Furniture factories that saw, coat or drill wood panels need stacks broken down and built up without people lifting boards. We are an integrator. We fit this machine to one customer's site, then adapt it to the next, so conveyors must be easy to align, panel settings easy to change and every cable must unplug from our own control cabinet.

We want a gantry loader with a vacuum gripper. It moves single panels, without turning them, between four roller conveyors standing side by side: stack, line, stack, line. Boards are raw or coated. The hall is dry and dusty, and the machine runs two shifts inside a locked fence. A trench along the front limits where anything may stand. We expect 30 machines a year at a middle price; downtime costs more than a modest saving on parts.

| Need | Target or limit |
|---|---|
| Panels | 500 × 400 to 2,750 × 1,220 mm, 12–25 mm thick |
| Payload | 60 kg |
| Stacks | 1,250 mm high, 3,000 kg |
| Roller tops, set by neighbours | line 900 mm, stack 305 mm |
| Distance between the two lines | 3,560 mm |
| Gripper travel between hard stops | 6,000 mm across, 1,450 mm vertical |
| Gripper speed | 1.9 m/s across, 0.94 m/s vertical |
| Conveyor speed, at least | line 25, stack 11 m/min |
| Placing repeatability | ±1 mm |
| Coated panel held after supply loss | 20 s |
| Floor space | 9.2 × 4.4 m |
| Standing parts in front of gripper's centre line | 1.0 m at most |
| Hall height | 5.0 m |
| Heaviest lift on site | 2 t |
| Supply | 380 V three-phase, 9.1 kW of motors |

---

**Where the panels must go**

A full stack tops out at 305 + 1,250 = 1,555 mm, and the gripper must carry a panel over it. At the other end it must reach the last 12 mm board on the stack rollers. I put the cup lips between 280 and 1,730 mm, which uses the 1,450 mm stroke.

The lines sit at x = −1,200 and 2,360 mm from the bridge's middle, and the stack conveyors at −2,825 and 465. Conveyors centred under the gripper would reach 1,675 mm forward, over the trench. I move them back about a metre, so a 2,440 mm panel overhangs its first roller by 26 to 30% of its length, and the longest by up to 32%. Less than half hangs free, so neither tips; the droop of 12 mm boards is still to be worked out.

**Bridge**

A single beam with the ram on its side would see a steady twist: 180 kg × 9.81 × 0.25 m = 440 N m. Two beams 800 mm apart, with the ram between them, avoid it. I estimate the loaded carriage at 350 kg, about 1.75 kN on each beam over a 7.5 m clear span. A 200 × 300 × 8 tube (I = 95 × 10⁶ mm⁴) sags FL³/48EI = 0.8 mm; a 200 mm square tube of that wall sags 2.0 mm.

The legs are frames of 300 × 6 square tube. A 2.4 kN stop puts 600 N on each post, which moves 0.1 mm as a cantilever; a 150 mm post would move 0.9 mm. Legs and bridge meet on bolted, dowelled pads, so they ship and lift separately.

**Travel**

A rack would need about 6 m of accurately joined teeth. A belt running round end pulleys would be about 16 m long and softer. I clamp one steel-cord belt, 50 mm wide, between two pedestals and let the carriage climb along it: under an idler, over a driven pulley, under a second idler. The belt wraps 166°, about 22 teeth. The price is a motor that rides along.

The 48-tooth pulley moves 384 mm a turn, so 3,000 rpm through 10:1 gives 1.92 m/s. The 2 kW servo gives 6.4 N m × 10 × 0.84 / 0.061 m = 880 N, which accelerates 410 kg, rotor included, at 2.1 m/s². Peak force is 2,400 N. The belt is stretched to 2.4 kN so that its short end stays taut even then.

A coasting carriage, its rotor included, carries ½ × 410 × 1.92² = 760 J into two rubber cones rated 400 J each. That leaves 5% on an estimated mass, and a drive still pushing with 2,400 N adds 130 J over their 55 mm. They must give way to larger cones before release. The left stack station is only 100 mm from its buffers, so a switch slows the axis to 0.7 m/s there.

**Lift**

Ram, suction frame and panel weigh about 180 kg, or 1.77 kN. The 3 kW servo through 10:1 and a 60 mm pinion gives 9.5 × 10 × 0.84 / 0.030 ≈ 2,700 N and 0.94 m/s. That holds the load without a balance cylinder. The 16 N m motor brake holds 5.3 kN at the rack. A 6 kN peak gives 6,000 / (24 × 2 × 0.36) = 350 N/mm² at the root of the pinion's teeth, about the yield strength of plain C45, so they are induction hardened.

The ram is a 50 × 150 × 5 tube. Its wide face carries two rails 112 mm apart, and its stiff direction lies along the panel's length, where off-centre loads act. Across, it is slender. In a hard stop at full reach, 650 N at its foot would bend the tube alone by 650 × 1,545³ / (3 × 210,000 × 0.79 × 10⁶) = 5 mm, and the load hangs lower still. Strips and rails stiffen it, but it will sway. A 100 mm deep tube would add some 8 kg and is the first change if settling takes too long.

**Holding a board that leaks**

Ejectors would need much compressed air on raw board. A 1.5 kW side-channel blower tolerates leakage. Twenty-eight 80 mm cups at 150 mbar hold 28 × 75 = 2,100 N, 3.6 times the payload. With the longest panel 100 mm off centre lengthwise, the end cups keep a factor of 2.9. The smallest panel, centred, covers four cups, so four zone valves and a self-closing valve at each cup shut off the rest. The main valve is open without power, and a non-return valve at the blower keeps what vacuum there is. There is no reserve tank.

**Conveyors**

Line rollers stand 165 mm apart, so a 500 mm panel always has three beneath it. Each has its own round cord from a shared shaft: one broken cord idles one roller. A 0.55 kW gearmotor gives 29 m/min. The second line conveyor is the first turned end for end, with its two sensors moved.

Stack rollers are 89 mm tubes at 238 mm, linked by chains. A 3 t stack at 5% rolling drag needs 1,470 N × 0.0445 m = 65 N m; the 0.75 kW drive gives 130 N m, and 13 m/min. Its chain then pulls 130 / 0.0398 = 3.3 kN, against a breaking load of 28.9 kN.

**Making thirty a year**

That volume suits sawn tube, laser-cut plate and welding. Rail seats, rack seat and block lands are milled after welding, because heat would pull them out of line. Slotted aluminium profile serves where the integrator adjusts things: line conveyor sides, guides and gripper. Drive shafts and idlers are turned. Only the roller brackets, 80 per machine and 2,400 a year, are die-cast. Servos, reducers, rails, chains, cups, valves and gearmotors are bought.

**Cables, assembly and service**

Seven cables leave a connector box on the left leg, each with a keyed socket; each conveyor has its own. Six of them, with the vacuum hose, ride in the travel chain; the hose and the gripper cable go on through a second chain to the ram.

The legs are stood up first, then come bridge, rails, the carriage with its drives, and the belt. The ram goes in with its blocks, then the suction frame, services and conveyors. Travel-block grease nipples face each other and are reached from the side. Cups, cords and the vacuum filter change without disturbing an axis.

**Check against the brief**

- Panels: met on size: the line rollers are 1,362 mm long, and the smallest panel covers four cups. A 12 mm board touches only 5.5 mm of the side guide's strip, and narrow boards and stacks must lie off centre, within reach of the guide and the stop eyes.
- Payload: lifting met on coated board, 60 kg with the factors above, which a full-force stop on the way down halves; to be tested on raw board, which may not let the vacuum reach 150 mbar. A full-force sideways stop needs a friction of 60 × 5.9 / (2,100 − 590) = 0.23 at the cups, unproven on dusty board; if they slip, the braking force must come down.
- Stacks: height met, with 110 mm under a carried 25 mm panel at the upper limit switch. Weight to be tested. With 2,440 mm boards the overhang puts about 6.8 kN on the front roller, 3.4 kN an end. The clamping friction of one M10 screw, about 27 kN × 0.15 = 4 kN, would alone leave a factor of 1.2, too little under 3 t. So a flanged steel bush round each screw reaches through the channel's web into the axle's end. An axle that slips comes to rest on it within 0.1 mm. The bush then sees 3,400 / (π/4 × (14.9² − 11²)) = 43 N/mm² of shear, a third of what mild steel stands, and the web's hole 3,400 / (14.9 × 6) = 38 N/mm². This is still the joint I trust least, and the full weight must be tested before release.
- Roller tops: met, 900 and 304.5 mm, with adjustable feet. Line distance: met, 3,560 mm.
- Travel: met, 6,000 and 1,450 mm between stops; the limit switches leave 5,530 and 1,400 mm for use.
- Gripper speeds: met, 1.92 and 0.94 m/s for 1.9 and 0.94. Conveyor speeds: met, 29 and 13 m/min for 25 and 11.
- Repeatability: to be tested. Ram sway, belt stretch and 0.35 mm of pinion backlash all count.
- Holding after supply loss: to be tested. I estimate half a minute for coated board, but without power every zone valve opens, so the smallest panel needs the test too; short of 20 s, a reserve tank must be added. Raw board will drop sooner, hence the locked fence.
- Floor space: met, 8.33 × 3.95 m, or 4.1 m deep with the longest panel centred, of 9.2 × 4.4 m.
- Front limit: met, 840 mm of 1,000 at the foot plates.
- Hall height: met, 4.42 m of 5.0 with the ram fully up.
- Heaviest lift: met by estimate, about 1.3 t of 2 t for the equipped bridge; its two beams alone are 2 × 8 m × 59.5 kg/m = 950 kg.
- Supply: met, 2 + 3 + 1.5 + 2 × 0.55 + 2 × 0.75 = 9.1 kW at 380 V.
- Middle price: not costed.
- Dust and two shifts: guide blocks have double wipers and ball bearings are sealed; the lives of belt, reducers and guides must still be calculated.

design.py (build123d, millimetres) builds the pieces and their assembly, and ends with product, the parts list, where each made piece names the folder of its shop programs. Its other words: bodies: what moves as one, the first standing still; joins: how the copies of a body hold; joints: a tree, each at 0 in the pose drawn; stops: copies that meet at the end of a range; couples: gears, screws, belts and cables; springs: their two ends; cables: drawn only; order: each copy with the way it comes from, and how far; show: about six seconds of the product at work; stands: false if it is held, hung or bolted down; mounted: what a wall, door or bench holds; slings: cloth or cord fast to two bodies; carries: the load of its use; yearly: how many are made in a year; spec: the ratings, loads, sizes and flows of such a product; drives: what moves each axis; tools: tool points with their payload. Part 1 of 5:

FILE: design.py
"""Four-station gantry loader for wood panels: portal, carriage, ram, suction frame and four roller conveyors."""
import math
from collections import defaultdict
from contextlib import contextmanager
from itertools import accumulate

from build123d import *


# Standard parts
PITCH = {4: 0.7, 5: 0.8, 6: 1, 8: 1.25, 10: 1.5, 12: 1.75, 14: 2, 16: 2, 20: 2.5}
CLEAR = {4: 4.5, 5: 5.5, 6: 6.6, 8: 9, 10: 11, 12: 13.5, 16: 17.5}
CAP_HEAD = {4: (7, 3), 5: (8.5, 4), 6: (10, 5), 8: (13, 6), 10: (16, 8), 12: (18, 10), 16: (24, 14)}  # ISO 4762: head, key
HEXAGON = {6: (10, 4, 5.2), 8: (13, 5.3, 6.8), 10: (16, 6.4, 8.4), 12: (18, 7.5, 10.8), 16: (24, 10, 14.8)}  # ISO 4017, 4032: flats, head, nut
LOCK_NUT = {6: 7, 8: 9.2, 10: 11.4, 12: 14.4}  # ISO 7040: height
LOCK_WASHER = {6: (6.5, 10.8, 1.8), 8: (8.7, 13.5, 2.5), 10: (10.7, 16.6, 2.5)}  # DIN 25201: bore, outside, thickness
BEARINGS = {6001: (12, 17.1, 28, 8), 6004: (20, 27, 42, 12), 6005: (25, 32, 47, 12), 6204: (20, 28.6, 47, 14)}  # bore, inner ring, outside, width
SLOT_NECK = 8.2  # T-slot 8 of the aluminium profiles
SLOT_LIP = 4
SLOT_W = 16.5
SLOT_DEPTH = 13
T_NUT = (20, 16, 8)  # length, width, height
NUT_BAR = (15, 8)  # width, thickness
LEAD_IN = 0.5  # chamfer of bores and shaft ends
KEY_PLAY = 0.08  # hub keyways are D10
PANEL_T = 25
PANEL_L = 2440  # the length that the stations are set for
SEAT_GRIP = 0.02  # bearing seats are N7
JOURNAL_GRIP = 0.01  # journals are k6
PILOT = (20, 4)  # H7 bore for a pilot: diameter, depth
PILOT_PLAY = 0.02  # pilots are g6
PIN = (8, 30)  # ISO 2338 dowel: diameter, length
HTD_PITCH = 8  # ISO 13050 H8M
HTD_LINE = 0.69  # from the belt's cords to the pulley's rim
HTD_GROOVE = (5.4, 3.6, 0.8)  # width, depth, radius at the tips
GEAR_RISE = 90  # helical gear motors: feet to shaft
GEAR_FEET = (130, 70)  # bolt pattern
GEAR_FOOT_T = 14
GEAR_NOSE = 62
GEAR_SHAFT_L = 50
GEAR_BOX = (180, 90)  # the terminal box's gland: along the motor, above the shaft
LIMIT_M = 12  # sensor barrel M12 x 1
LIMIT_L = 55
EYE_M = 18  # sensor barrel M18 x 1
EYE_L = 55
PLUG_IN = 18  # where a lead ends in its plug, from the end of the sensor's barrel
EYE_BRACKET = (4, 42)  # thickness, reach
EYE_ARM = (8, 200)  # thickness, reach: past the side guide at its narrowest setting
EYE_BOLT = 50
FLANGE_T = 2  # pulley flanges
SOCKET_SPAN = 100
SOCKET_FLANGE = 4
MOTOR_CABLE_D = 12
LEAD_D = 5
SOCKET_GLANDS = ((-24, MOTOR_CABLE_D), (4, LEAD_D), (26, LEAD_D))  # place and cable diameter
GLAND_FLATS = {5: 15, 8: 20, 12: 24, 14: 29}  # by cable diameter: EN 62444 M12, M16, M20 and M25
EARTH_D = 4
LUG_T = 1
LUG_BARREL = 6
LUG_REACH = 22
SOCKET_EARTH = 120

# Legs
LEG_X = 3900
LEG_W = 1450
LEG_H = 2250
POST = 300
POST_WALL = 6
POST_R = 12
POST_Y = (LEG_W - POST) / 2
SILL_Z = 190  # middle of the leg's lower rail
CAP_T = 8
FOOT_PLATE = 530
FOOT_PLATE_T = 15
ANCHOR_SPAN = 450
ANCHOR_D = 18
PAD = (300, 280)  # along x, along y
PAD_Y = 420
LEG_PAD_T = 25
BRIDGE_PAD_T = 15
PAD_BOLTS = [(-115, 112), (5, 112), (126, 112), (126, 5), (126, -100)]  # M16, from the pad's middle, outward
PAD_DOWEL = (126, -48)
DOWEL_D = 16  # ISO 2338
VENT_D = 8

# Bridge
BRIDGE_L = 8000
BEAM_W = 200
BEAM_H = 300
BEAM_WALL = 8
BEAM_R = 16
BEAM_Y = 400
END_T = 6
TIE_H = 280
SPLICE_X = -2000  # tube comes 6 m long, so each beam has a butt weld, ground flush
BEAM_Z = LEG_H + LEG_PAD_T + BRIDGE_PAD_T
BEAM_TOP = BEAM_Z + BEAM_H
TIE_X = (BRIDGE_L - BEAM_W) / 2
MID_X = -55  # the carriage stands in the middle of its stroke
TRAVEL = 3000  # each way from there, to the buffers
GUIDE_30 = dict(w=28, h=26, pitch=80, m=8, sink=(14, 12), height=42, flange=(90, 16), length=98, holes=(52, 72), tap=10)  # profile rail size 30 and its flanged block
X_RAIL_HOLES = (50, 31)  # each rail is a long and a short length, butted
X_RAIL_L = sum(X_RAIL_HOLES) * GUIDE_30["pitch"]
SEAT = (60, 15)  # width, thickness under the rail
SEAT_SHOULDER = 4  # the rail's datum edge
SEAT_COUNT = 3  # lengths of bar under a rail, so that no joint of theirs lies under the rail's
SEAT_L = X_RAIL_L / SEAT_COUNT
SEAT_HOLES = sum(X_RAIL_HOLES) // SEAT_COUNT
SEAT_Z = BEAM_TOP + SEAT[1]
BLOCK_LAND = 2  # milled into the deck's underside
DECK_Z = SEAT_Z + GUIDE_30["height"] - BLOCK_LAND
DECK_T = 20
DECK_L = 370
DECK_W = 950
DECK_TOP = DECK_Z + DECK_T
STRIKER = (40, 80, 50)  # on the deck's ends, for the buffers: length, width, height
STRIKER_Z = SEAT_Z + GUIDE_30["h"] + 5 + STRIKER[2] / 2
BUFFER_D = 96
BUFFER_L = 80
BUFFER_GIVE = 55
BUFFER_T = 8
BUFFER_W = 110
BUFFER_BASE = 130
BUFFER_UP = 100
BUFFER_PAD = (140, 160, 15)  # tapped, since the beam's wall is too thin for the threads and the blow
BUFFER_RISE = DECK_Z + DECK_T / 2 - BEAM_TOP - BUFFER_PAD[2]
BUFFER_BOLTS = [(x, y) for x in (60, 110) for y in (-22, 22)]
BUFFER_AT = TRAVEL + DECK_L / 2 + STRIKER[0] + BUFFER_L
PEDESTAL = (150, 250, 6, 12)  # tube: width, depth, wall, corner
PEDESTAL_AT = (3885, -365)
PEDESTAL_TOP = 2730
PEDESTAL_LID = 15
SLIDE = (110, 150, 20)  # length, width, thickness
SLIDE_X = 15
SLIDE_BOLTS = (56, 124)  # bolt pattern
SLIDE_PLAY = 14  # travel to tension the belt
JACK = (20, 150, 25)  # length, width, height
JACK_SPAN = 100
CLAMP = (104, 86)  # length, width
CLAMP_TOOTHED_T = 15
CLAMP_LID_T = 8
CLAMP_BOLTS = [(x, y) for x in (-36, 0, 36) for y in (-33, 33)]
BELT_W = 50  # 8M belt
BELT_T = 2.4  # its back alone, without the teeth
BELT_Y = -BEAM_Y
BELT_Z = PEDESTAL_TOP + SLIDE[2] + CLAMP_TOOTHED_T
# Travel switches. With its rotor the axis is 410 kg, and 2400 N stop it in 340 mm from 1.9 m/s and in 55 from 0.7 m/s, with 15 ms of delay.
# The left station lies near its buffers, so there a slow-down switch holds the drive to 0.7 m/s ahead of the limit; its edge is home too.
FLAG = (12, 30)  # width, height
FAST_TRIP = 400  # how far before the buffers a switch trips at full speed
SLOW_TRIP = 70  # and at the slow one
FLAG_RUN_ON = BUFFER_GIVE + 15  # a switch stays on its flag while the buffers give
TRAVEL_SWITCHES = [(-110, 456, -1, SLOW_TRIP), (0, 474, -1, FAST_TRIP), (110, 338, 1, FAST_TRIP)]  # x on the deck, y, end, trip: left limit, slow-down, right limit

# Tray behind the rear beam, and the duct on the left leg
TRAY_L = 2390
TRAY_W = 200
TRAY_BACK = 110
TRAY_LIP = 50
TRAY_T = 2
TRAY_FLOOR = 2410
TRAY_BOLT_Z = 2495
TRAY_XS = [-180 + k * (TRAY_L + 2) for k in (-1, 0, 1)]
TRAY_BOLTS = (-1080, -360, 360, 1080)
DUCT_X = -3870
DUCT_W = 140
DUCT_DEEP = 40
DUCT_Z = (1400, 2230)  # from, to
DUCT_FLANGE = 28
DUCT_BOLTS = (1440, 1815, 2190)
DUCT_T = 2
BOX = (240, 300, 80)  # connector box: width, height, depth
BOX_AT = (-3925, 980)  # x, z
BOX_BOLTS = (206, 200)
BOX_EARTH = (142, 40)  # the earth screw, from the box's middle
BOX_WALL = 3

# Blower
BLOWER_AT = (-3780, 170)
BLOWER_RISE = 235
BLOWER_D = 390
BLOWER_MOUNTS = (200, 220)  # bolt pattern
BLOWER_PLATE = (360, 300, 10)  # length, width, thickness
MOUNT = (40, 30, 18)  # diameter, height, stud
BLOWER_Z = BEAM_Z + TIE_H + BLOWER_PLATE[2] + MOUNT[1]
SILENCER = (62, 58, 165)  # y, z and end of each silencer

# Servo drives: right-angle worm reducer of 75 centres, 130 frame servo
WORM_OFFSET = 75
WORM_RATIO = 10
WORM_D = 44
RV_W = 134
RV_HUB = 142
RV_BORE = 28
RV_REACH = (86, 119)  # of the case, below and above the output
RV_FLANGE = 150
RV_SPIGOT = 95
RV_CIRCLE = 115
RV_OVER = (RV_HUB - RV_W) / 2
SERVO = 130
SERVO_SPIGOT = 110
SERVO_CIRCLE = 145
SERVO_SHAFT = (22, 52)  # diameter, length
SERVO_FLANGE_T = 12
TRAVEL_SERVO_L = 290
LIFT_SERVO_L = 335
KEY_W = 8  # DIN 6885
KEY_H = 7
KEY_SEAT = 4
KEY_HUB = 3.3
LONG_KEY = 50
SHORT_KEY = 28
COLLAR_D = 36
CHEEK_T = 15
END_WASHER = (31, 36, 5)  # on a bearing, on a reducer's hub, thickness

# Carriage and travel drive
X_BLOCK_SPAN = 220
DECK_NOTCH = (-255, 100, 80)  # for the ram: from y, to y, and the ledge for a bumper
RIB = (560, 70, 15)  # length, height, thickness
RIB_X = -165
PULLEY_X = -70
PULLEY_Z = 2842
PULLEY_TEETH = 48
WHEEL_W = 56
PULLEY_R = PULLEY_TEETH * HTD_PITCH / math.tau - HTD_LINE
PULLEY_FLANGE = 132
IDLER_D = 80
IDLER_SPAN = 216
HEAD_GAP = 110  # between the cheeks
IDLER_PLAY = 0.3  # so that the screws put no thrust on the bearings
BEARING_FLOAT = 1  # the reducer locates each drive shaft; its outer bearing finds its place in a deeper seat
IDLER_Z = BELT_Z + BELT_T + IDLER_D / 2
HEAD_LAND = (150, 1)  # milled into the deck's top: width, depth
HEAD_Z = DECK_TOP - HEAD_LAND[1]
HEAD_OUTLINE = [(-134, HEAD_Z - PULLEY_Z), (134, HEAD_Z - PULLEY_Z), (134, 5, 10), (45, 86, 10), (32, 162, 10), (-98, 162, 10), (-102, 58, 10), (-134, 32, 10)]  # corners (x, z, radius) from the pulley's axis
HEAD_FEET = (-105, 0, 105)
HEAD_PINS = (-70, 70)  # they square the rear cheek to the rails
HEAD_PIN_DEEP = 14
HEAD_TIE = (-34, 136)
HEAD_TIE_D = 40
POST_THREAD = 22  # depth in the tie and the idlers' axles
HEAD_POSTS = [HEAD_TIE, (-IDLER_SPAN / 2, IDLER_Z - PULLEY_Z), (IDLER_SPAN / 2, IDLER_Z - PULLEY_Z)]

# Ram, and its tower on the carriage
RAM_X = 75
RAM = (50, 150, 5, 8)  # tube: width, depth, wall, corner
RAM_Z = (1765, 3880)  # from, to
LIFT_DOWN = 910
LIFT_UP = 540
# Lift switches, before the bumpers. With its rotor the loaded axis is 435 kg. From 940 mm/s it stops in 40 mm going up;
# going down it takes 60 mm to slow to 250 mm/s, and 7 to stop from there. Over a stack the eye in the frame's middle slows and stops it.
UPPER_TRIP = 40
LOWER_TRIPS = (90, 10)  # slow-down and limit: the two switch points of the eye on the ram's stop
BUMPER = (40, 32, 14)  # diameter, height, stud
GUIDE_25 = dict(w=23, h=22, pitch=60, m=6, sink=(11, 9), height=36, flange=(70, 14), length=84, holes=(45, 57), tap=8)  # profile rail size 25 and its flanged block
STRIP = (25, 10)  # width, thickness
STRIP_SHOULDER = (6, 3)  # the front rail's datum edge: width, height
Z_RAIL_Y = 56
Z_RAIL_L = 2080
Z_RAIL_HOLES = 35
Z_RAIL_Z = 2836
Z_BLOCK_ZS = (2400, 2815)
RAM_BACK = RAM_X - RAM[0] / 2
WALL_X = RAM_BACK - STRIP[1] - GUIDE_25["height"]
WALL_T = 20
WALL_W = 200
WALL_RIB = (40, 5)  # the front blocks' datum edge: width, height
WALL_RIB_Y = GUIDE_25["flange"][0] / 2 - Z_RAIL_Y
WALL_CLAMPS = [(0, z) for z in (2450, 2765)]  # holes that hold it down while its lands are milled
WALL_Z = (RAM_Z[0] + LIFT_UP + BUMPER[1], 2865)
RACK = 24
RACK_L = 1625
RACK_Z = 3062
RACK_SEAT_T = 8
RACK_HOLES = (13, 125)  # count, pitch
RACK_HOLE_IN = 8
PINION_MODULE = 2
PINION_TEETH = 30
PINION_BACKLASH = 0.35  # outlasts the 0.2 of the welded tower
PINION_W = 30
PINION_Z = 2920
PINION_X = RAM_BACK - RACK_SEAT_T - (RACK - PINION_MODULE) - PINION_MODULE * PINION_TEETH / 2
ARM = (60, 40, 6, 9)  # tube: width, height, wall, corner
ARM_X = -190
ARM_Y = (-250, 700)  # from, to
ARM_Z = 3110
TOWER_OUTLINE = [(-230, DECK_TOP), (WALL_X - WALL_T, DECK_TOP), (WALL_X, DECK_TOP), (WALL_X, 2820, 10), (64, 2860, 10), (64, 3034, 20), (-130, 3034, 15),
                 (-150, ARM_Z - ARM[1] / 2), (-230, ARM_Z - ARM[1] / 2)]  # corners (x, z, radius)
TOWER_WINDOW = (-150, 2870, 90, 260)  # x, z, width, height
BUMPER_AT = (106, 100)
BUMPER_POST_D = 40
BUMPER_SPAN = 80
STOP_Z = 3645
SWITCH_GAP = 2
UPPER_SWITCH = (WALL_X + WALL_RIB[1] + 2, Z_BLOCK_ZS[0])  # x and z of its face, between the lower blocks
HUB = (130, 32, 22)  # distributor for the switches: length, width, height
HUB_AT = (MID_X, 320)
HUB_BOLTS = 114
HUB_PORTS = (-36, -12, 12, 36)

# Energy chains: 45 x 125 and 45 x 100 inside, and where their ends are screwed
X_CHAIN_INSIDE = 125
Z_CHAIN_INSIDE = 100
CHAIN_H = 60
CHAIN_PITCH = 88
CHAIN_SIDE = 8
CHAIN_BAR = (26, 5)  # cross bar: width, thickness
CHAIN_BOLTS = 64
DIVIDER = (14, 2)  # length, thickness
X_CHAIN_Y = 618
X_CHAIN_BEND = (1680, 150)  # x, radius
X_CHAIN_END = 60
Z_CHAIN_Y = -178
Z_CHAIN_TOP = 3800  # 30 links, so that the chain is still slack when the ram lies on its bumper
Z_CHAIN_END = 2030

# Fittings on the ram
RAM_FOOT = (120, 170)  # along x, along y
RAM_FOOT_T = 15
RAM_FOOT_BOLTS = (88, 56)
RAM_FOOT_PINS = [(s * RAM_FOOT_BOLTS[0] / 2, 0) for s in (-1, 1)]
RAM_TONGUE = (WALL_X - (WALL_T + BUMPER[0]) / 2, BUMPER_SPAN + BUMPER[0])  # meets the bumpers under the carriage
STOP_W = 25
STOP_X = RAM_X + RAM[0] / 2  # the stop lies on the ram's right face, well clear of the lift reducer
STOP_LAP = 40
STOP_HEEL = 40
STOP_T = 15
STOP_REACH = 130
STOP_UP = 60
STOP_EYE = 75  # from the ram's rear face
RAM_FLAG = (70, 12, RAM_BACK - UPPER_SWITCH[0] - SWITCH_GAP)  # length, width, height
CLEAT = (100, 6)  # height, thickness
CLEAT_Y = (-238, -20)  # from, to
JUNCTION = (180, 136, 85)  # width, height, depth
JUNCTION_AT = (-18, 1850)  # y, z
JUNCTION_BOLTS = (80, 90)
JUNCTION_WALL = 3
JUNCTION_GLAND = (28, 18)  # for the suction frame's eight leads: outside, bore

# Suction frame, about the ram's axis
NECK_TOP = RAM_Z[0] - RAM_FOOT_T
NECK_T = 15
NECK_W = 84
NECK_WAIST = 160
NECK_FLARE = 270
NECK_SIDE_T = 5
NECK_END_T = 3
NECK_KNEE = 1680
SPINE = (80, 60)  # profile: width, height
SPINE_L = 1760
SPINE_TOP = 1615
SPINE_SLOT = 20
SOLE = (100, 350, 10)  # width, length, thickness
SOLE_BOLTS = (2 * SPINE_SLOT, 316)
CROSS = (40, 80)  # profile: width, height
CROSS_L = 680
CROSS_Y = 800
CROSS_SLOT = 20
CROSS_GROOVE = (15, 2)  # under the bar, for the heads of its screws
CROSS_Z = SPINE_TOP - SPINE[1] - CROSS[1] / 2
BAR = (30, 40)  # profile: width, height
BAR_L = 2440
BAR_X = 150
BAR_Z = 1365
CUP_COUNT = 14
CUP_PITCH = 175
CUP_X = 105
CUP_D = 80
LIP_Z = 1190
CUP_H = 46
STEM_TRAVEL = 30
CUP_YS = [(k - (CUP_COUNT - 1) / 2) * CUP_PITCH for k in range(CUP_COUNT)]
HOLDER_H = 36
HOLDER_R = 18
HOLDER_EAR = 38
HOLDER_EAR_T = 10
HOLDER_BOLT = 28
STEM_M = 20  # spring stem M20 x 1.5
STEM_ROD = 12
STEM_BORE = 6
STEM_NOSE = 22  # below the holder's underside
STEM_TOP = 52  # above it
STEM_COLLAR = 8
HOLDER_Z = BAR_Z - HOLDER_H / 2
SPRING_WIRE = 1.2
SPRING_D = 16
SPRING_COILS = 14
SPRING_FREE = 105
SPRING_L = HOLDER_Z - STEM_NOSE - LIP_Z - CUP_H
HANGER_LEG = 100
HANGER_SHEET = 6
HANGER_WING = 70
HANGER_BOLTS = (32, 80)
MANIFOLD = (40, 40, 4, 10)  # profile: width, height, wall, wall at the ports
MANIFOLD_Z = CROSS_Z - CROSS_SLOT
MANIFOLD_END = (100, 40, 6)  # width, height, thickness
MANIFOLD_BORE_X = (MANIFOLD[2] - MANIFOLD[3]) / 2
ZONE_YS = (-620, -400, 400, 620)
ZONE = (44, 146, 40)  # zone valve: width, length, height
ZONE_BOLTS = 128
ZONE_PORTS = (8, 6, 6, 8)  # whole pairs of cups
ZONE_PORT_PITCH = 13
VALVE_Y = -815
VALVE_RISE = 52
VALVE_L = 130
VALVE_BOLTS = 96
VENT_PORT = (26.4, 45)  # G3/4, and its face from the valve's axis
FILTER_D = 150
FILTER_L = 62
FILTER_Y = 40
FILTER_DROP = 22
FILTER_TAIL = 41
PORT_M = 16  # M16 x 1.5
PORT_BORE = 11
FILTER_M = 22  # M22 x 1.5
EYE_X = 300
STACK_EYE_SIDE = -1  # the cup bar that carries the stack eye, between its middle cups, where the smallest panel lies under it
STACK_EYE_LEAD_Y = 135  # where its lead crosses the spine, behind the neck
ELBOW_Z = HOLDER_Z + STEM_TOP + STEM_COLLAR + 17
LEAD_Y = 45
LEAD_HOLE = 16
TOP_LEAD_Z = RAM_Z[1] - 70
TERMINALS = ((-78, 28), (-30, 34), (JUNCTION_WALL, 62))  # in the junction box

# Harness: each cable's diameter, where its gland and its socket lie on the connector box (across, out), and its place in the duct
HARNESS = {"blower": (12, -84, 22, -58), "travel power": (14, -60, 54, -40), "lift power": (14, -36, 22, -22),
           "gripper": (12, 8, 22, 12), "switches": (8, 32, 54, 28), "lift encoder": (8, 56, 22, 43), "travel encoder": (8, 80, 54, 58)}
STOP_SOCKET = (96, 22)  # across, out
BOX_SOCKET = (26, 24)  # M23 connectors: diameter, length
BOX_PARTITION = -15  # power on one side, signals on the other
BOX_TERMINALS = (-30, 0)  # from, to
BOX_BLOCKS = ((-100, -24), (-4, 104))  # power and signal terminals: from, to
BUTTON_AT = (90, 70)
BOX_LID_BOLTS = (BOX[0] - 18, BOX[1] - 18)
BLOWER_PORT = 59.6  # G2
DUCT_OUT = 22
HOSE_D = 32
# The travel chain from front to rear: each line lies between dividers, a cable with 10% of room and the hose with 20%
CHAIN_ROOM = {name: 1.2 * HOSE_D if name == "hose" else 1.1 * HARNESS[name][0]
              for name in ("travel encoder", "lift encoder", "switches", "gripper", "hose", "lift power", "travel power")}
CHAIN_SPARE = (X_CHAIN_INSIDE + DIVIDER[1] - sum(CHAIN_ROOM.values())) / len(CHAIN_ROOM)  # a divider and what is left over, for each line
CHAIN_WALLS = list(accumulate((room + CHAIN_SPARE for room in CHAIN_ROOM.values()), initial=-(X_CHAIN_INSIDE + DIVIDER[1]) / 2))
X_LANES = {name: (a + b) / 2 for name, a, b in zip(CHAIN_ROOM, CHAIN_WALLS, CHAIN_WALLS[1:])}
Z_LANES = {"gripper": -20, "hose": 26}
RELIEF_X = 60
RELIEF_Y = 55
CHECK_VALVE = (56, 60)  # diameter, length
CHECK_PORT = 33.2  # G1
TUBE_D = 8
ZONE_TUBE_D = 12

# Raised conveyors, each about its own middle, with the line shaft on its -x side
RAISED_AT = {"A": (-1200, 990, 0), "B": (2360, 1080, 180)}  # x, y, turn
WORK_HEIGHT = 900
ROLLER_D = 54
ROLLER_COUNT = 20
ROLLER_PITCH = 165
ROLLER_Z = WORK_HEIGHT - ROLLER_D / 2
ROLLER_YS = [(k - (ROLLER_COUNT - 1) / 2) * ROLLER_PITCH for k in range(ROLLER_COUNT)]
SIDE_W = 50
SIDE_H = 260
SIDE_L = 3280
SIDE_IN = 682
SIDE_TOP = 773
SIDE_X = SIDE_IN + SIDE_W / 2
SIDE_SLOT_PITCH = 66
SIDE_SLOTS = [SIDE_TOP - SIDE_H / 2 + k * SIDE_SLOT_PITCH for k in (1.5, 0.5, -0.5, -1.5)]
BRACKET_W = 36
BRACKET_BACK = -20
BRACKET_TOE = 24
BRACKET_T = 6
BRACKET_RIB = 5
BRACKET_DRAFT = 1
BRACKET_RISE = ROLLER_Z - SIDE_TOP
BRACKET_SINK = 13
STUB_END = SIDE_X + BRACKET_BACK
STUB_COLLAR = (16, 10)  # diameter, length
STUB_FLATS = (13, 5)  # for a spanner: across, length
ROLLER_END = STUB_END - 6
DRIVE_HEAD_L = 72
PLAIN_HEAD_L = 14
HEAD_SPIGOT = 20
HEAD_BORE = 22
ROLLER_TUBE_D = 50
ROLLER_WALL = 1.5
ROLLER_TUBE_L = 2 * ROLLER_END - DRIVE_HEAD_L - PLAIN_HEAD_L
LINE_X = 60 - SIDE_IN
LINE_Z = SIDE_SLOTS[2]
LINE_D = 20
LINE_L = 3290
SLEEVE_GRIP = 0.8  # the rubber sleeve is stretched on
HEAD_GRIP = 0.08  # the acetal heads are pressed in
CORD_D = 5  # round belt
CORD_R = 24  # its pitch radius on a roller
SPOOL_R = 22  # and on a spool
GROOVE_W = 6
SPOOL_D = 52
SPOOL_W = 16
SPOOL_HUB = (36, 16)  # diameter, length
HANGER_T = 20
HANGER_FOOT = 13
HANGER_R = 32
STAND_YS = (ROLLER_YS[3], ROLLER_YS[-4])
STAND_W = 160
STAND_FLANGE = 80
STAND_T = 4
STAND_Z = (15, 765)  # from, to
STAND_NOTCH = 30
STAND_BOLTS = [(y, z) for y in (-45, 45) for z in (SIDE_SLOTS[1], SIDE_SLOTS[3])]
STAND_TIE = (152, 200, 3, 6)  # tube: width, height, wall, corner
STAND_TIE_Z = 270
STAND_TIE_END = SIDE_IN - 25
TIE_SLOT = (50, 11)  # length, width
TIE_SLOTS = [(x, z) for x in (375, 490) for z in (-50, 50)]
FOOT_T = 6
FOOT_W = 136
FOOT_OUT = 55
FOOT_UP = 130
FOOT_BOLTS = [(-35, 70), (35, 70)]
FOOT_PLAY = 50  # travel to level the stand
FEED_X = -400  # the gear motor's feet
FEED_Y = STAND_YS[0] - 170
SHELF_Z = 390
SHELF_W = 200
SHELF_T = 8
SHELF_REACH = 160
SHELF_PAD = (180, 150, 12)  # tapped, since the tie's wall is too thin for threads: width, height, thickness
SHELF_BOLTS = (116, 100)
SHELF_Y = STAND_YS[0] - STAND_TIE[0] / 2 - SHELF_PAD[2]
SHELF_DROP = 200
SHELF_PLAY = 16  # travel to tension the belt
FEED_TEETH = 36
FEED_W = 24
FEED_BELT = (20, 2.4)  # 8M belt: width, back
FEED_HUB = (40, 20)  # diameter, length
FEED_BELT_Y = FEED_Y - GEAR_NOSE - 36
HANGER_TO_BELT = 55  # a hanger stands close behind the line pulley and takes the belt's pull
HANGER_YS = sorted([FEED_BELT_Y + HANGER_TO_BELT, *[ROLLER_YS[k] + ROLLER_PITCH / 2 for k in (0, 6, 12, 18)]])
FEED_R = FEED_TEETH * HTD_PITCH / math.tau - HTD_LINE
FEED_KEY = (6, 2.5, 2.8)  # DIN 6885: width, height over the shaft, depth in the hub
FEED_FLANGE = 100
FEED_PIN_D = 6
FEED_HUB_MID = (FEED_W + FEED_HUB[1]) / 2
RAISED_SOCKET_Y = ROLLER_YS[4] + ROLLER_PITCH / 2
RAISED_CREEP_Y = ROLLER_YS[14] + ROLLER_PITCH / 2
GUIDE_SECTION = (40, 20)  # profile: width, height
GUIDE_L = 3280
GUIDE_X = SIDE_IN - 25
GUIDE_Z = WORK_HEIGHT + 4
GUIDE_YS = [ROLLER_YS[k] + ROLLER_PITCH / 2 for k in (0, 6, 12, 18)]
GUIDE_ARM_W = 50
GUIDE_ARM_T = 6
GUIDE_ARM_BOLT = 26  # from the side rail's outer face
GUIDE_SLOT_X = 5  # the guide's slot, from its middle
GUIDE_VOID = (-12, 0, 9, 13)  # place, width, height
GUIDE_SLIDE = (200, 40, 5)  # length, width, thickness
GUIDE_PLAY = 120  # travel to set the guide
WEAR_STRIP_T = 3

# Low conveyors, each about its own middle, with the chains on its -x side
LOW_AT = {"A": (-2825, 1005, 0), "B": (465, 1015, 180)}  # x, y, turn
CHANNEL = (60, 200, 6)  # flange, height, wall
CHANNEL_L = 3350
CHANNEL_IN = 732
CHANNEL_Z = 85
CHANNEL_TOP = CHANNEL_Z + CHANNEL[1]
LINK = 19.05  # 12B-1 roller chain, ISO 606: it breaks at 28.9 kN, and the motor's rated torque pulls 3.3 kN
SPROCKET_TEETH = 13
TOOTH_W = 11.1
LINK_H = 16.1
LINK_PLATE = 4  # inner and outer plate
LINK_ROLLER = 12.1
SPROCKET_R = LINK / 2 / math.sin(math.pi / SPROCKET_TEETH)
DRUM_D = 89
DRUM_WALL = 3
DRUM_Z = 260
DRUM_COUNT = 14
LOOP_LINKS = (38, 32)  # from roller to roller, and from the motor to a roller
DRUM_PITCH, DRIVE_CENTRES = ((links - SPROCKET_TEETH) / 2 * LINK for links in LOOP_LINKS)
DRUM_YS = [(k - (DRUM_COUNT - 1) / 2) * DRUM_PITCH for k in range(DRUM_COUNT)]
DRUM_END = CHANNEL_IN - 2.5
SPROCKET_HEAD_L = 70
SPROCKET_ROWS = (24, 50)  # from the head's end
HUB_LIP = 4
HUB_SPIGOT = 16
HUB_BORE = 22
AXLE_WASHER = (28, 20.1, 2)  # DIN 988: outside, bore, thickness
AXLE_BUSH = (15, 6, 24, 5)  # its hole, reach into the axle, flange's diameter and thickness
DRUM_L = 2 * DRUM_END - SPROCKET_HEAD_L - HUB_LIP
BRACE = (50, 100, 4, 6)  # tube: width, height, wall, corner
BRACE_YS = (-1650, -600, 970, 1650)
BRACE_END_T = 10
BRACE_BOLTS = (-27, 27)
BRACE_Z = CHANNEL_Z + BRACE[1] / 2
LEVEL_YS = (-1500, 0, 1500)
LEVEL_X = CHANNEL_IN + 34
LEVEL_PAD = (64, 200, 15)  # width, length, thickness
LEVEL_FOOT = (80, 18, 190)  # diameter, height, top of the spindle
COVER_L = CHANNEL_L / 2 - 1
COVER_T = 2
COVER_FOOT = 26
COVER_TOP = 311
COVER_REACH = 66
COVER_BOLTS = (-720, 0, 720)
COVER_BOLT_X = CHANNEL_IN + CHANNEL[0] - 10
CRADLE_Z = DRUM_Z - math.sqrt(DRIVE_CENTRES ** 2 - (DRUM_PITCH / 2) ** 2) - GEAR_RISE
CRADLE_TOP = 165
CRADLE_REACH = 200
CRADLE_W = 290
CRADLE_T = 8
CRADLE_PLAY = 10
CRADLE_BOLTS = [(y, z) for y in (-102, 102) for z in (108, 138)]
CRADLE_LUG = (45, 30, 15)  # under the channel, for a jack screw: length, width, thickness
CRADLE_JACKS = [(-28, y) for y in (-126, 126)]  # from the web's inner face
CRADLE_JACK_Z = 68  # the lugs' top
STACK_SHAFT = 25
STACK_X = GEAR_NOSE + 69 - CHANNEL_IN
LOW_SOCKET = (5 * DRUM_PITCH, 215)  # y, z
LOW_EYE_Z = 180
LOW_CREEP_Y = 6 * DRUM_PITCH
LOW_STOP_YS = [k * DRUM_PITCH for k in range(-3, 4)]  # a hole in each gap, so that the stop eye can be set for the stack's length
LOW_LEADS = (32, 115)  # hole: diameter, z


# ---------------------------------------------------------------- modelling tools

UP, DOWN, LEFT, RIGHT, FRONT, BACK = (0, 0, 1), (0, 0, -1), (-1, 0, 0), (1, 0, 0), (0, -1, 0), (0, 1, 0)
ON = (Align.CENTER, Align.CENTER, Align.MIN)
UNDER = (Align.CENTER, Align.CENTER, Align.MAX)
BOTH = (-1, 1)


def facing(point, way):
    """A place at a point, with its z along a way."""
    return Location(Plane(point, x_dir=(0, 1, 0) if abs(way[0]) > 0.9 else (1, 0, 0), z_dir=way))


def grid(a, b):
    """The four corners of a centred hole pattern."""
    return [(i * a / 2, j * b / 2) for i in BOTH for j in BOTH]


def row(count, pitch, middle=0):
    return [middle + (k - (count - 1) / 2) * pitch for k in range(count)]


def ring(count, d, start=45):
    return [(d / 2 * math.cos(a), d / 2 * math.sin(a)) for a in (math.radians(start + k * 360 / count) for k in range(count))]


def block(x, y, z, mode=Mode.ADD):
    """A box between two values on each axis."""
    with Locations((sum(x) / 2, sum(y) / 2, sum(z) / 2)):
        Box(abs(x[1] - x[0]), abs(y[1] - y[0]), abs(z[1] - z[0]), mode=mode)


def bosses(points, way, d, height):
    with Locations(*[facing(p, way) for p in points]):
        Cylinder(d / 2, height, align=ON)


def holes(points, way, d, depth):
    """Holes into a face that looks along way."""
    with Locations(*[facing(p, way) for p in points]):
        Cylinder(d / 2, depth, align=UNDER, mode=Mode.SUBTRACT)


def blind_holes(points, way, d, depth):
    """Holes that end in the drill's point."""
    tool = Solid.revolve(Face(Wire.make_polygon([(r, 0, z) for r, z in ((0, 0), (d / 2, 0), (d / 2, -depth), (0, -depth - 0.3 * d))])), 360, Axis.Z)
    with Locations(*[facing(p, way) for p in points]):
        add(tool, mode=Mode.SUBTRACT)


def blind_taps(points, way, m, depth):
    """Blind threads, each with its core hole three pitches deeper."""
    core, floor = (m - PITCH[m]) / 2, depth + 3 * PITCH[m]
    outline = [(0, 0), (m / 2, 0), (m / 2, -depth), (core, -depth), (core, -floor), (0, -floor - 0.6 * core)]
    tool = Solid.revolve(Face(Wire.make_polygon([(r, 0, z) for r, z in outline])), 360, Axis.Z)
    with Locations(*[facing(p, way) for p in points]):
        add(tool, mode=Mode.SUBTRACT)


def outline(points, plane=Plane.XY):
    """A face through corners (u, v) or (u, v, radius)."""
    with BuildSketch() as sketch:
        Polygon(*[p[:2] for p in points], align=None)
        for u, v, radius in (p for p in points if len(p) > 2):
            fillet(sketch.vertices().sort_by_distance((u, v, 0))[0], radius)
    face = sketch.face()
    return plane.from_local_coords(face if face.normal_at().Z > 0 else -face)


def lathe(points, mode=Mode.ADD):
    """Revolves corners (radius, z) about z."""
    revolve(outline(points, Plane.XZ), Axis.Z, mode=mode)


def tube_section(w, h, wall, r):
    with BuildSketch() as sketch:
        RectangleRounded(w, h, r)
        RectangleRounded(w - 2 * wall, h - 2 * wall, r - wall, mode=Mode.SUBTRACT)
    return sketch.face()


def folded(points, t, r, plane):
    """The section of a bent sheet. points: the corners of one face; the metal lies to their left."""
    path = [Vector(*p) for p in points]
    ways = [(b - a).normalized() for a, b in zip(path, path[1:])]
    near, far = [], []
    for p, a, b in zip(path, [ways[0], *ways], [*ways, ways[-1]]):
        q, turn = p + Vector(-a.Y - b.Y, a.X + b.X) * (t / (1 + a.dot(b))), a.cross(b).Z
        radii = [(), ()] if abs(turn) < 1e-6 else [(r + t,), (r,)] if turn > 0 else [(r,), (r + t,)]
        near.append((p.X, p.Y, *radii[0]))
        far.append((q.X, q.Y, *radii[1]))
    return outline(near + far[::-1], plane)


def slotted_section(w, h, slots, voids=()):
    """An aluminium profile. slots: (u, v, the angle that the slot looks to); voids: (u, v, width, height)."""
    with BuildSketch() as sketch:
        RectangleRounded(w, h, 2.5)
        for u, v, angle in slots:
            with Locations(Location((u, v), angle)):
                Rectangle(2 * SLOT_LIP + 1, SLOT_NECK, mode=Mode.SUBTRACT)
                with Locations((-(SLOT_LIP + SLOT_DEPTH) / 2, 0)):
                    Rectangle(SLOT_DEPTH - SLOT_LIP, SLOT_W, mode=Mode.SUBTRACT)
        for u, v, a, b in voids:
            with Locations((u, v)):
                RectangleRounded(a, b, min(a, b) / 6, mode=Mode.SUBTRACT)
    return sketch.face()


def gear_section(module, teeth, shift=0, backlash=0):
    """Involute teeth of 20 degrees, as a hob leaves them; one stands on +x."""
    pitch_r, lean, step = module * teeth / 2, math.tan(math.radians(20)), math.tau / teeth
    root, tip, nose = pitch_r + (shift - 1.25) * module, pitch_r + (shift + 1) * module, module * (math.pi / 4 - 1.25 * lean) + backlash / 2

    def half(r):
        """Half a tooth's angle at a radius."""
        flank = [(nose + h * lean, root + h) for h in ((r - root) * k / 60 for k in range(61))]
        return step / 2 - max(math.atan2(x, y) - (x - u) / pitch_r for u, y in flank for x in (s * math.sqrt(max(0, r * r - y * y)) for s in BOTH))

    polar = lambda r, a: Vector(r * math.cos(a), r * math.sin(a))
    flank = [(r, half(r)) for r in (root + (tip - root) * (k / 10) ** 1.6 for k in range(11))]
    edges = []
    for a in (k * step for k in range(teeth)):
        rise, fall = [polar(r, a - h) for r, h in flank], [polar(r, a + h) for r, h in flank[::-1]]
        edges += [Edge.make_spline(rise), Edge.make_three_point_arc(rise[-1], polar(tip, a), fall[0]), Edge.make_spline(fall),
                  Edge.make_three_point_arc(fall[-1], polar(root, a + step / 2), polar(root, a + step - flank[0][1]))]
    return Face(Wire(edges))


def pulley_section(teeth, r):
    """The round grooves of an 8M pulley in a rim of radius r; each runs out into the radii of its two tips."""
    width, depth, tip = HTD_GROOVE
    groove, step = width / 2, 360 / teeth
    centre = Vector(r - depth + groove, 0)
    spread = math.degrees(math.acos((centre.X ** 2 + (r - tip) ** 2 - (groove + tip) ** 2) / (2 * centre.X * (r - tip))))
    corner, rim = (Vector(radius, 0).rotate(Axis.Z, spread) for radius in (r - tip, r))
    flank = centre + (corner - centre).normalized() * groove
    crest = corner + (flank + rim - corner * 2).normalized() * tip
    flip = lambda p: Vector(p.X, -p.Y)
    arcs = [(flip(rim), flip(crest), flip(flank)), (flip(flank), Vector(r - depth, 0), flank), (flank, crest, rim),
            (rim, Vector(r, 0).rotate(Axis.Z, step / 2), flip(rim).rotate(Axis.Z, step))]
    return Face(Wire([Edge.make_three_point_arc(*[p.rotate(Axis.Z, (k + 0.5) * step) for p in arc]) for k in range(teeth) for arc in arcs]))


def wrapped(wheels, plane=Plane.XY):
    """The face inside a belt that runs anticlockwise round wheels (u, v, radius)."""
    leaves = [math.atan2(b[1] - a[1], b[0] - a[0]) - math.acos((a[2] - b[2]) / math.dist(a[:2], b[:2])) for a, b in zip(wheels, [*wheels[1:], wheels[0]])]
    rim = lambda w, a: Vector(w[0] + w[2] * math.cos(a), w[1] + w[2] * math.sin(a))
    edges = []
    for k, wheel in enumerate(wheels):
        on, off = leaves[k - 1], leaves[k]
        edges += [Edge.make_three_point_arc(rim(wheel, on), rim(wheel, on + (off - on) % math.tau / 2), rim(wheel, off)),
                  Edge.make_line(rim(wheel, off), rim(wheels[(k + 1) % len(wheels)], off))]
    return plane.from_local_coords(Face(Wire(edges)))


def hexagon(flats, z, height):
    with BuildSketch(Plane.XY.offset(z)) as sketch:
        RegularPolygon(flats / 2, 6, major_radius=False)
    extrude(sketch.sketch, height)


def seat(point, way, d, depth):
    """A bore with a lead-in, into a face that looks along way."""
    r = d / 2
    tool = Solid.revolve(Face(Wire.make_polygon([(u, 0, z) for u, z in ((0, 0), (r + LEAD_IN, 0), (r, -LEAD_IN), (r, -depth), (0, -depth))])), 360, Axis.Z)
    add(facing(point, way) * tool, mode=Mode.SUBTRACT)


def keyseat(d, width, depth, z, length):
    """A DIN 6885 keyseat toward +x in a shaft along z."""
    with BuildSketch(Plane.YZ.offset(d / 2 - depth)) as slot:
        with Locations((0, z)):
            SlotOverall(length, width, rotation=90)
    extrude(slot.sketch, width, mode=Mode.SUBTRACT)


def keyed_bore(d, key, depth, z):
    """A bore along z with a DIN 6885 keyway toward +x."""
    seat((0, 0, z[0]), DOWN, d, z[1] - z[0])
    block((0, d / 2 + depth), (-(key + KEY_PLAY) / 2, (key + KEY_PLAY) / 2), z, Mode.SUBTRACT)


# ---------------------------------------------------------------- standard parts

def make_cap_screw(m, length):
    head, key = CAP_HEAD[m]
    with BuildPart() as part:
        Cylinder(head / 2, m, align=ON)
        Cylinder(m / 2, length, align=UNDER)
        with BuildSketch(Plane.XY.offset(m)):
            RegularPolygon(key / 2, 6, major_radius=False)
        extrude(amount=-0.55 * m, mode=Mode.SUBTRACT)
    return part.part


def make_hex_bolt(m, length):
    flats, head, _ = HEXAGON[m]
    with BuildPart() as part:
        with BuildSketch():
            RegularPolygon(flats / 2, 6, major_radius=False)
        extrude(amount=head)
        Cylinder(m / 2, length, align=UNDER)
    return part.part


def make_set_screw(m, length):
    with BuildPart() as part:
        Cylinder(m / 2, length, align=UNDER)
        with BuildSketch():
            RegularPolygon(m / 4, 6, major_radius=False)
        extrude(amount=-0.5 * m, mode=Mode.SUBTRACT)
    return part.part


def make_nut(m):
    flats, _, height = HEXAGON[m]
    with BuildPart() as part:
        with BuildSketch():
            RegularPolygon(flats / 2, 6, major_radius=False)
            Circle(m / 2, mode=Mode.SUBTRACT)
        extrude(amount=height)
    return part.part


def make_lock_nut(m):
    with BuildPart() as part:
        add(make_nut(m))
        bosses([(0, 0, 0)], UP, 0.85 * HEXAGON[m][0], LOCK_NUT[m])
        holes([(0, 0, 0)], DOWN, m, LOCK_NUT[m])
    return part.part


def make_lock_washer(m):
    bore, outside, t = LOCK_WASHER[m]
    return sleeve(outside, bore, t)


def thin_nut(m, flats, t):
    with BuildPart() as part:
        hexagon(flats, 0, t)
        holes([(0, 0, t)], UP, m, t)
    return part.part


def make_switch_nut():
    return thin_nut(LIMIT_M, 18, 6)


def make_eye_nut():
    return thin_nut(EYE_M, 24, 4)


def grommet(hole, wall, bore):
    r = hole / 2
    with BuildPart() as part:
        lathe([(bore / 2, 2), (r + 3, 2), (r + 3, 0), (r, 0), (r, -wall), (r + 1.5, -wall), (r, -wall - 2), (bore / 2, -wall - 2)])
    return part.part


def pulley_flanges(d, r, faces):
    """They keep a toothed belt on its pulley."""
    for z in (faces[0] - FLANGE_T, faces[1]):
        with Locations((0, 0, z)):
            add(sleeve(d, 2 * r - 20, FLANGE_T))


def gland(point, way, d, length, depth):
    """A cable gland on a face that looks along way, and the cable's hole from its tip."""
    with BuildSketch(Plane(facing(point, way))) as body:
        RegularPolygon(GLAND_FLATS[d] / 2, 6, major_radius=False)
    extrude(body.sketch, length / 3)
    bosses([point], way, GLAND_FLATS[d] - 2, length)
    holes([Vector(point) + Vector(way) * length], way, d + 0.2, depth)


def dowel(d, length):
    with BuildPart() as part:
        Cylinder(d / 2, length, align=ON)
        chamfer(part.edges().filter_by(GeomType.CIRCLE), d / 10)
    return part.part


def make_small_dowel():
    return dowel(*PIN)


def make_slot_nut():
    with BuildPart() as part:
        Box(*T_NUT, align=UNDER)
        holes([(0, 0, 0)], UP, 8, T_NUT[2])
    return part.part


def make_earth_nut():
    """A slot nut whose teeth cut through the anodising of the slot's lips."""
    with BuildPart() as part:
        add(make_slot_nut())
        for x in row(8, 2.4):
            extrude(outline([(x - 1, 0), (x, -0.8), (x + 1, 0)], Plane.XZ), T_NUT[1] / 2, both=True, mode=Mode.SUBTRACT)
    return part.part


def make_limit_switch():
    """Inductive switch; its face is z = 0 and it looks down."""
    with BuildPart() as part:
        Cylinder(LIMIT_M / 2, LIMIT_L, align=ON)
        bosses([(0, 0, LIMIT_L)], UP, 11, 22)
        holes([(0, 0, LIMIT_L + 22)], UP, 5.2, 8)
    return part.part


def make_photo_eye():
    with BuildPart() as part:
        Cylinder(EYE_M / 2, EYE_L, align=ON)
        bosses([(0, 0, EYE_L)], UP, 14, 22)
        holes([(0, 0, EYE_L + 22)], UP, 5.2, 8)
    return part.part


def sensor_bracket(t, reach):
    """Its back hangs down on x = 0; the shelf reaches toward +x with its top at z = 0."""
    with BuildPart() as part:
        extrude(folded([(reach + 20, 0), (0, 0), (0, -EYE_BOLT - 18)], t, 1.5 * t, Plane.XZ), 17, both=True)
        holes([(0, 0, -EYE_BOLT)], LEFT, CLEAR[8], t)
        holes([(reach, 0, 0)], UP, EYE_M, t)
    return part.part


def make_eye_bracket():
    return sensor_bracket(*EYE_BRACKET)


def make_eye_arm():
    return sensor_bracket(*EYE_ARM)


def earth_lug(m):
    """A ring terminal about z, with its barrel toward +x."""
    with BuildPart() as part:
        Cylinder(m / 2 + 3, LUG_T, align=ON)
        block((0, LUG_REACH - 9), (-2, 2), (0, LUG_T))
        bosses([(LUG_REACH, 0, LUG_BARREL / 2 + 0.2)], LEFT, LUG_BARREL, 12)
        holes([(LUG_REACH, 0, LUG_BARREL / 2 + 0.2)], RIGHT, EARTH_D + 0.1, 9)
        holes([(0, 0, LUG_T)], UP, m + 0.4, LUG_T)
    return part.part


def make_earth_lug_m6():
    return earth_lug(6)


def make_earth_lug_m8():
    return earth_lug(8)


def make_motor_socket():
    """Surface housing of a connector for a motor, its brake and two sensors; its back is z = 0."""
    with BuildPart() as part:
        with BuildSketch():
            RectangleRounded(SOCKET_SPAN + 22, 44, 5)
        extrude(amount=SOCKET_FLANGE)
        with BuildSketch():
            RectangleRounded(SOCKET_SPAN - 20, 44, 5)
        extrude(amount=52)
        block((-22, 22), (-14, 14), (40, 52), Mode.SUBTRACT)
        block((-20, -16), (-14, -10), (40, 52))  # keying rib
        for x, d in SOCKET_GLANDS:
            gland((x, -22, 22), FRONT, d, 12, 26)
        holes([(s * SOCKET_SPAN / 2, 0, SOCKET_FLANGE) for s in BOTH], UP, CLEAR[8], SOCKET_FLANGE)
    return part.part


def gearmotor(length, shaft, box_turn):
    """Foot-mounted helical gear motor: feet on z = 0, shaft toward -y, terminal box turned from the top."""
    (a, b), axis = GEAR_FEET, (0, 0, GEAR_RISE)
    with BuildPart() as part:
        block((-a / 2 - 14, a / 2 + 14), (-b / 2 - 14, b / 2 + 14), (0, GEAR_FOOT_T))
        block((-45, 45), (-b / 2 - 6, b / 2 + 6), (0, GEAR_RISE))
        with Locations(facing(axis, BACK)):
            add(Solid.revolve(outline([(0, -GEAR_NOSE), (32, -GEAR_NOSE), (38, -48), (54, -42), (54, 48), (76, 52), (76, 70), (62, 72), (62, length - 80),
                                       (74, length - 78), (74, length - 14), (62, length), (0, length)], Plane.XZ), 360, Axis.Z))
            with Locations((0, 0, 76)):
                with PolarLocations(65, 16):
                    Box(12, 4, length - 160, align=ON)
        with Locations(Pos(axis) * Rot(0, box_turn, 0)):
            with Locations((0, GEAR_BOX[0] - 45, 60)):
                Box(84, 90, 52, align=ON)
            with Locations(facing((0, *GEAR_BOX), BACK)):
                Cylinder(MOTOR_CABLE_D / 2 + 0.1, 16, align=UNDER, mode=Mode.SUBTRACT)
        holes([(0, -GEAR_NOSE, GEAR_RISE)], FRONT, shaft + 0.1, 50)
        holes([(x, y, GEAR_FOOT_T) for x, y in grid(a, b)], UP, CLEAR[8], GEAR_FOOT_T)
    return part.part


def sleeve(outside, bore, length):
    with BuildPart() as part:
        with BuildSketch():
            Circle(outside / 2)
            Circle(bore / 2, mode=Mode.SUBTRACT)
        extrude(amount=length)
    return part.part


def plate(w, h, r, t):
    with BuildPart() as part:
        with BuildSketch():
            RectangleRounded(w, h, r)
        extrude(amount=t)
    return part.part

def inner_ring(number):
    bore, between, _, width = BEARINGS[number]
    return sleeve(between, bore, width)


def outer_ring(number):
    _, between, outside, width = BEARINGS[number]
    return sleeve(outside, between + 0.1, width)


def make_inner_ring_6001():
    return inner_ring(6001)


def make_outer_ring_6001():
    return outer_ring(6001)


def make_inner_ring_6004():
    return inner_ring(6004)


def make_outer_ring_6004():
    return outer_ring(6004)


def make_inner_ring_6005():
    return inner_ring(6005)


def make_outer_ring_6005():
    return outer_ring(6005)


def make_inner_ring_6204():
    return inner_ring(6204)


def make_outer_ring_6204():
    return outer_ring(6204)


# ---------------------------------------------------------------- legs and bridge

def make_post():
    length = LEG_H - CAP_T - FOOT_PLATE_T
    with BuildPart() as part:
        extrude(tube_section(POST, POST, POST_WALL, POST_R), length)
    return part.part


def make_service_post():
    """The left rear post, tapped for the duct, the connector box and its earth."""
    with BuildPart() as part:
        add(make_post())
        duct = [(DUCT_X + s * (DUCT_W + DUCT_FLANGE + 4) / 2, z) for s in BOTH for z in DUCT_BOLTS]
        box = [(BOX_AT[0] + u, BOX_AT[1] - v) for u, v in (*grid(*BOX_BOLTS), BOX_EARTH)]
        holes([(x + LEG_X, POST / 2, z - FOOT_PLATE_T) for x, z in duct + box], BACK, 6, POST_WALL)
    return part.part


def make_leg_rail():
    length = LEG_W - 2 * POST
    with BuildPart() as part:
        extrude(tube_section(POST, POST, POST_WALL, POST_R), length / 2, both=True)
        holes([(0, -POST / 2, 0)], FRONT, VENT_D, POST_WALL)
    return part.part


def make_foot_plate():
    with BuildPart() as part:
        with BuildSketch():
            RectangleRounded(FOOT_PLATE, FOOT_PLATE, 8)
            with GridLocations(ANCHOR_SPAN / 2, ANCHOR_SPAN / 2, 3, 3):  # eight M16 anchors; the middle hole vents the post
                Circle(ANCHOR_D / 2, mode=Mode.SUBTRACT)
        extrude(amount=FOOT_PLATE_T)
    return part.part


def make_post_cap():
    return plate(POST, POST, POST_R, CAP_T)


def pad(t, bolt):
    with BuildPart() as part:
        add(plate(*PAD, 8, t))
        holes([(x, y, t) for x, y in PAD_BOLTS], UP, bolt, t)
        holes([(*PAD_DOWEL, t)], UP, DOWEL_D, t)
    return part.part


def make_leg_pad():
    return pad(LEG_PAD_T, 16)


def make_bridge_pad():
    return pad(BRIDGE_PAD_T, CLEAR[16])


def beam(side, tray=False):
    """One length of a beam, from the splice to the end on that side, with its underside on z = 0."""
    length = BRIDGE_L / 2 - END_T - side * SPLICE_X
    with BuildPart() as part:
        extrude(Plane.YZ.offset(SPLICE_X) * Pos(0, BEAM_H / 2) * tube_section(BEAM_W, BEAM_H, BEAM_WALL, BEAM_R), side * length)
        if tray:
            holes([(x + u, BEAM_W / 2, TRAY_BOLT_Z - BEAM_Z) for x in TRAY_XS for u in TRAY_BOLTS if side * (x + u - SPLICE_X) > 0], BACK, 8, BEAM_WALL)
    return part.part


def make_dowel():
    return dowel(DOWEL_D, LEG_PAD_T + BRIDGE_PAD_T)


def make_front_beam():
    return beam(1)


def make_front_beam_end():
    return beam(-1)


def make_rear_beam():
    return beam(1, tray=True)


def make_rear_beam_end():
    return beam(-1, tray=True)


def make_beam_cap():
    return plate(BEAM_W, BEAM_H, BEAM_R, END_T)


def make_bridge_tie():
    with BuildPart() as part:
        extrude(tube_section(BEAM_W, TIE_H, BEAM_WALL, BEAM_R), BEAM_Y - BEAM_W / 2, both=True)
        holes([(0, -TIE_H / 2, 0)], FRONT, VENT_D, BEAM_WALL)
    return part.part


def make_rail_seat():
    """Its top and its datum edge are milled along the whole welded bridge."""
    with BuildPart() as part:
        Box(SEAT_L, *SEAT, align=ON)
        block((-SEAT_L / 2, SEAT_L / 2), (-SEAT[0] / 2, -GUIDE_30["w"] / 2), (0, SEAT[1] + SEAT_SHOULDER))
        holes([(x, 0, SEAT[1]) for x in row(SEAT_HOLES, GUIDE_30["pitch"])], UP, GUIDE_30["m"], SEAT[1])
    return part.part


def rail_section(size, play=0):
    w, h = size["w"] / 2 + play, size["h"]
    side = [(w, 0), (w, 0.3 * h + play), (w - 4, 0.3 * h + 4 + play), (w - 4, 0.75 * h - 4 - play), (w, 0.75 * h - play), (w, h + play)]
    return outline(side + [(-u, v) for u, v in side[::-1]], Plane.YZ)


def guide_rail(size, length, count):
    """Profile rail along x, standing on z = 0."""
    tops = [(x, 0, size["h"]) for x in row(count, size["pitch"])]
    with BuildPart() as part:
        extrude(rail_section(size), length / 2, both=True)
        holes(tops, UP, size["m"] + 1, size["h"])
        holes(tops, UP, *size["sink"])
    return part.part


def guide_block(size):
    """Flanged block with a wiper cap at each end and a grease nipple toward +x, in its rail's coordinates."""
    (width, t), top, half, body = size["flange"], size["height"], size["length"] / 2, size["w"] + 1
    with BuildPart() as part:
        block((13 - half, half - 13), (-width / 2, width / 2), (top - t, top))
        block((-half, half), (-body, body), (6, top - 1))
        bosses([(half, 0, top - 7)], RIGHT, 7, 12)
        extrude(rail_section(size, 0.04), half, both=True, mode=Mode.SUBTRACT)
        holes([(x, y, top) for x, y in grid(*size["holes"])], UP, size["tap"], top)
    return part.part


def travel_rail(count):
    return guide_rail(GUIDE_30, count * GUIDE_30["pitch"], count)


def make_travel_rail():
    return travel_rail(X_RAIL_HOLES[0])


def make_short_rail():
    return travel_rail(X_RAIL_HOLES[1])


def make_buffer():
    """Rubber cone on a steel disc with an M12 stud; the cone points along +z."""
    with BuildPart() as part:
        lathe([(0, -28), (6, -28), (6, 0), (BUFFER_D / 2, 0), (BUFFER_D / 2, 14), (13, BUFFER_L, 6), (0, BUFFER_L)])
    return part.part


def make_buffer_bracket():
    """Its face is x = 0, its base lies toward +x."""
    with BuildPart() as part:
        extrude(folded([(0, BUFFER_UP), (0, 0), (BUFFER_BASE, 0)], BUFFER_T, 10, Plane.XZ), BUFFER_W / 2, both=True)
        holes([(0, 0, BUFFER_RISE)], LEFT, CLEAR[12], BUFFER_T)
        holes([(x, y, BUFFER_T) for x, y in BUFFER_BOLTS], UP, CLEAR[10], BUFFER_T)
    return part.part


def make_buffer_pad():
    length, w, t = BUFFER_PAD
    with BuildPart() as part:
        with Locations((BUFFER_BASE / 2, 0)):
            add(plate(length, w, 6, t))
        holes([(x, y, t) for x, y in BUFFER_BOLTS], UP, 10, t)
    return part.part


def make_buffer_gusset():
    a, b = BUFFER_BASE - BUFFER_T - 8, BUFFER_UP - BUFFER_T - 8
    with BuildPart() as part:
        extrude(outline([(0, 14), (14, 0), (a, 0), (a, 8), (8, b), (0, b)]), BUFFER_T)
    return part.part


def make_pedestal():
    with BuildPart() as part:
        extrude(tube_section(*PEDESTAL), PEDESTAL_TOP - PEDESTAL_LID - BEAM_TOP)
    return part.part


def make_pedestal_lid():
    with BuildPart() as part:
        add(plate(*PEDESTAL[:2], PEDESTAL[3], PEDESTAL_LID))
        holes([(SLIDE_X + x, BELT_Y - PEDESTAL_AT[1] + y, PEDESTAL_LID) for x, y in grid(*SLIDE_BOLTS)], UP, 10, PEDESTAL_LID)
    return part.part


def make_jack_block():
    with BuildPart() as part:
        Box(*JACK, align=ON)
        holes([(JACK[0] / 2, s * JACK_SPAN / 2, SLIDE[2] / 2 + 1) for s in BOTH], RIGHT, 10, JACK[0])
    return part.part


def make_belt_slide():
    with BuildPart() as part:
        with BuildSketch():
            RectangleRounded(*SLIDE[:2], 4)
            with GridLocations(*SLIDE_BOLTS, 2, 2):
                SlotCenterToCenter(SLIDE_PLAY, CLEAR[10], mode=Mode.SUBTRACT)
        extrude(amount=SLIDE[2])
        holes([(x, y, SLIDE[2]) for x, y in CLAMP_BOLTS], UP, 8, SLIDE[2])
    return part.part


def clamp_plate(t):
    with BuildPart() as part:
        add(plate(*CLAMP, 3, t))
        holes([(x, y, t) for x, y in CLAMP_BOLTS], UP, CLEAR[8], t)
    return part.part


def make_toothed_plate():
    return clamp_plate(CLAMP_TOOTHED_T)


def make_clamp_plate():
    return clamp_plate(CLAMP_LID_T)


def make_travel_belt():
    """The strand between the pedestals, with its spare tail hanging at the right end."""
    end = PEDESTAL_AT[0] + PEDESTAL[0] / 2
    with BuildPart() as part:
        extrude(folded([(-end, BELT_Z), (end + 42, BELT_Z), (end + 42, BEAM_TOP + 20)], BELT_T, 46, Plane.XZ), BELT_W / 2, both=True)
    return part.part


def make_blower_plate():
    w, deep, t = BLOWER_PLATE
    with BuildPart() as part:
        add(plate(w, deep, 8, t))
        holes([(x, y + BLOWER_AT[1] - BEAM_Y + BEAM_W / 2 + deep / 2, t) for x, y in grid(*BLOWER_MOUNTS)], UP, 8, t)
    return part.part


def flag(trip):
    with BuildPart() as part:
        Box(trip + FLAG_RUN_ON, *FLAG, align=ON)
    return part.part


def make_switch_flag():
    return flag(SLOW_TRIP)


def make_long_flag():
    return flag(FAST_TRIP)
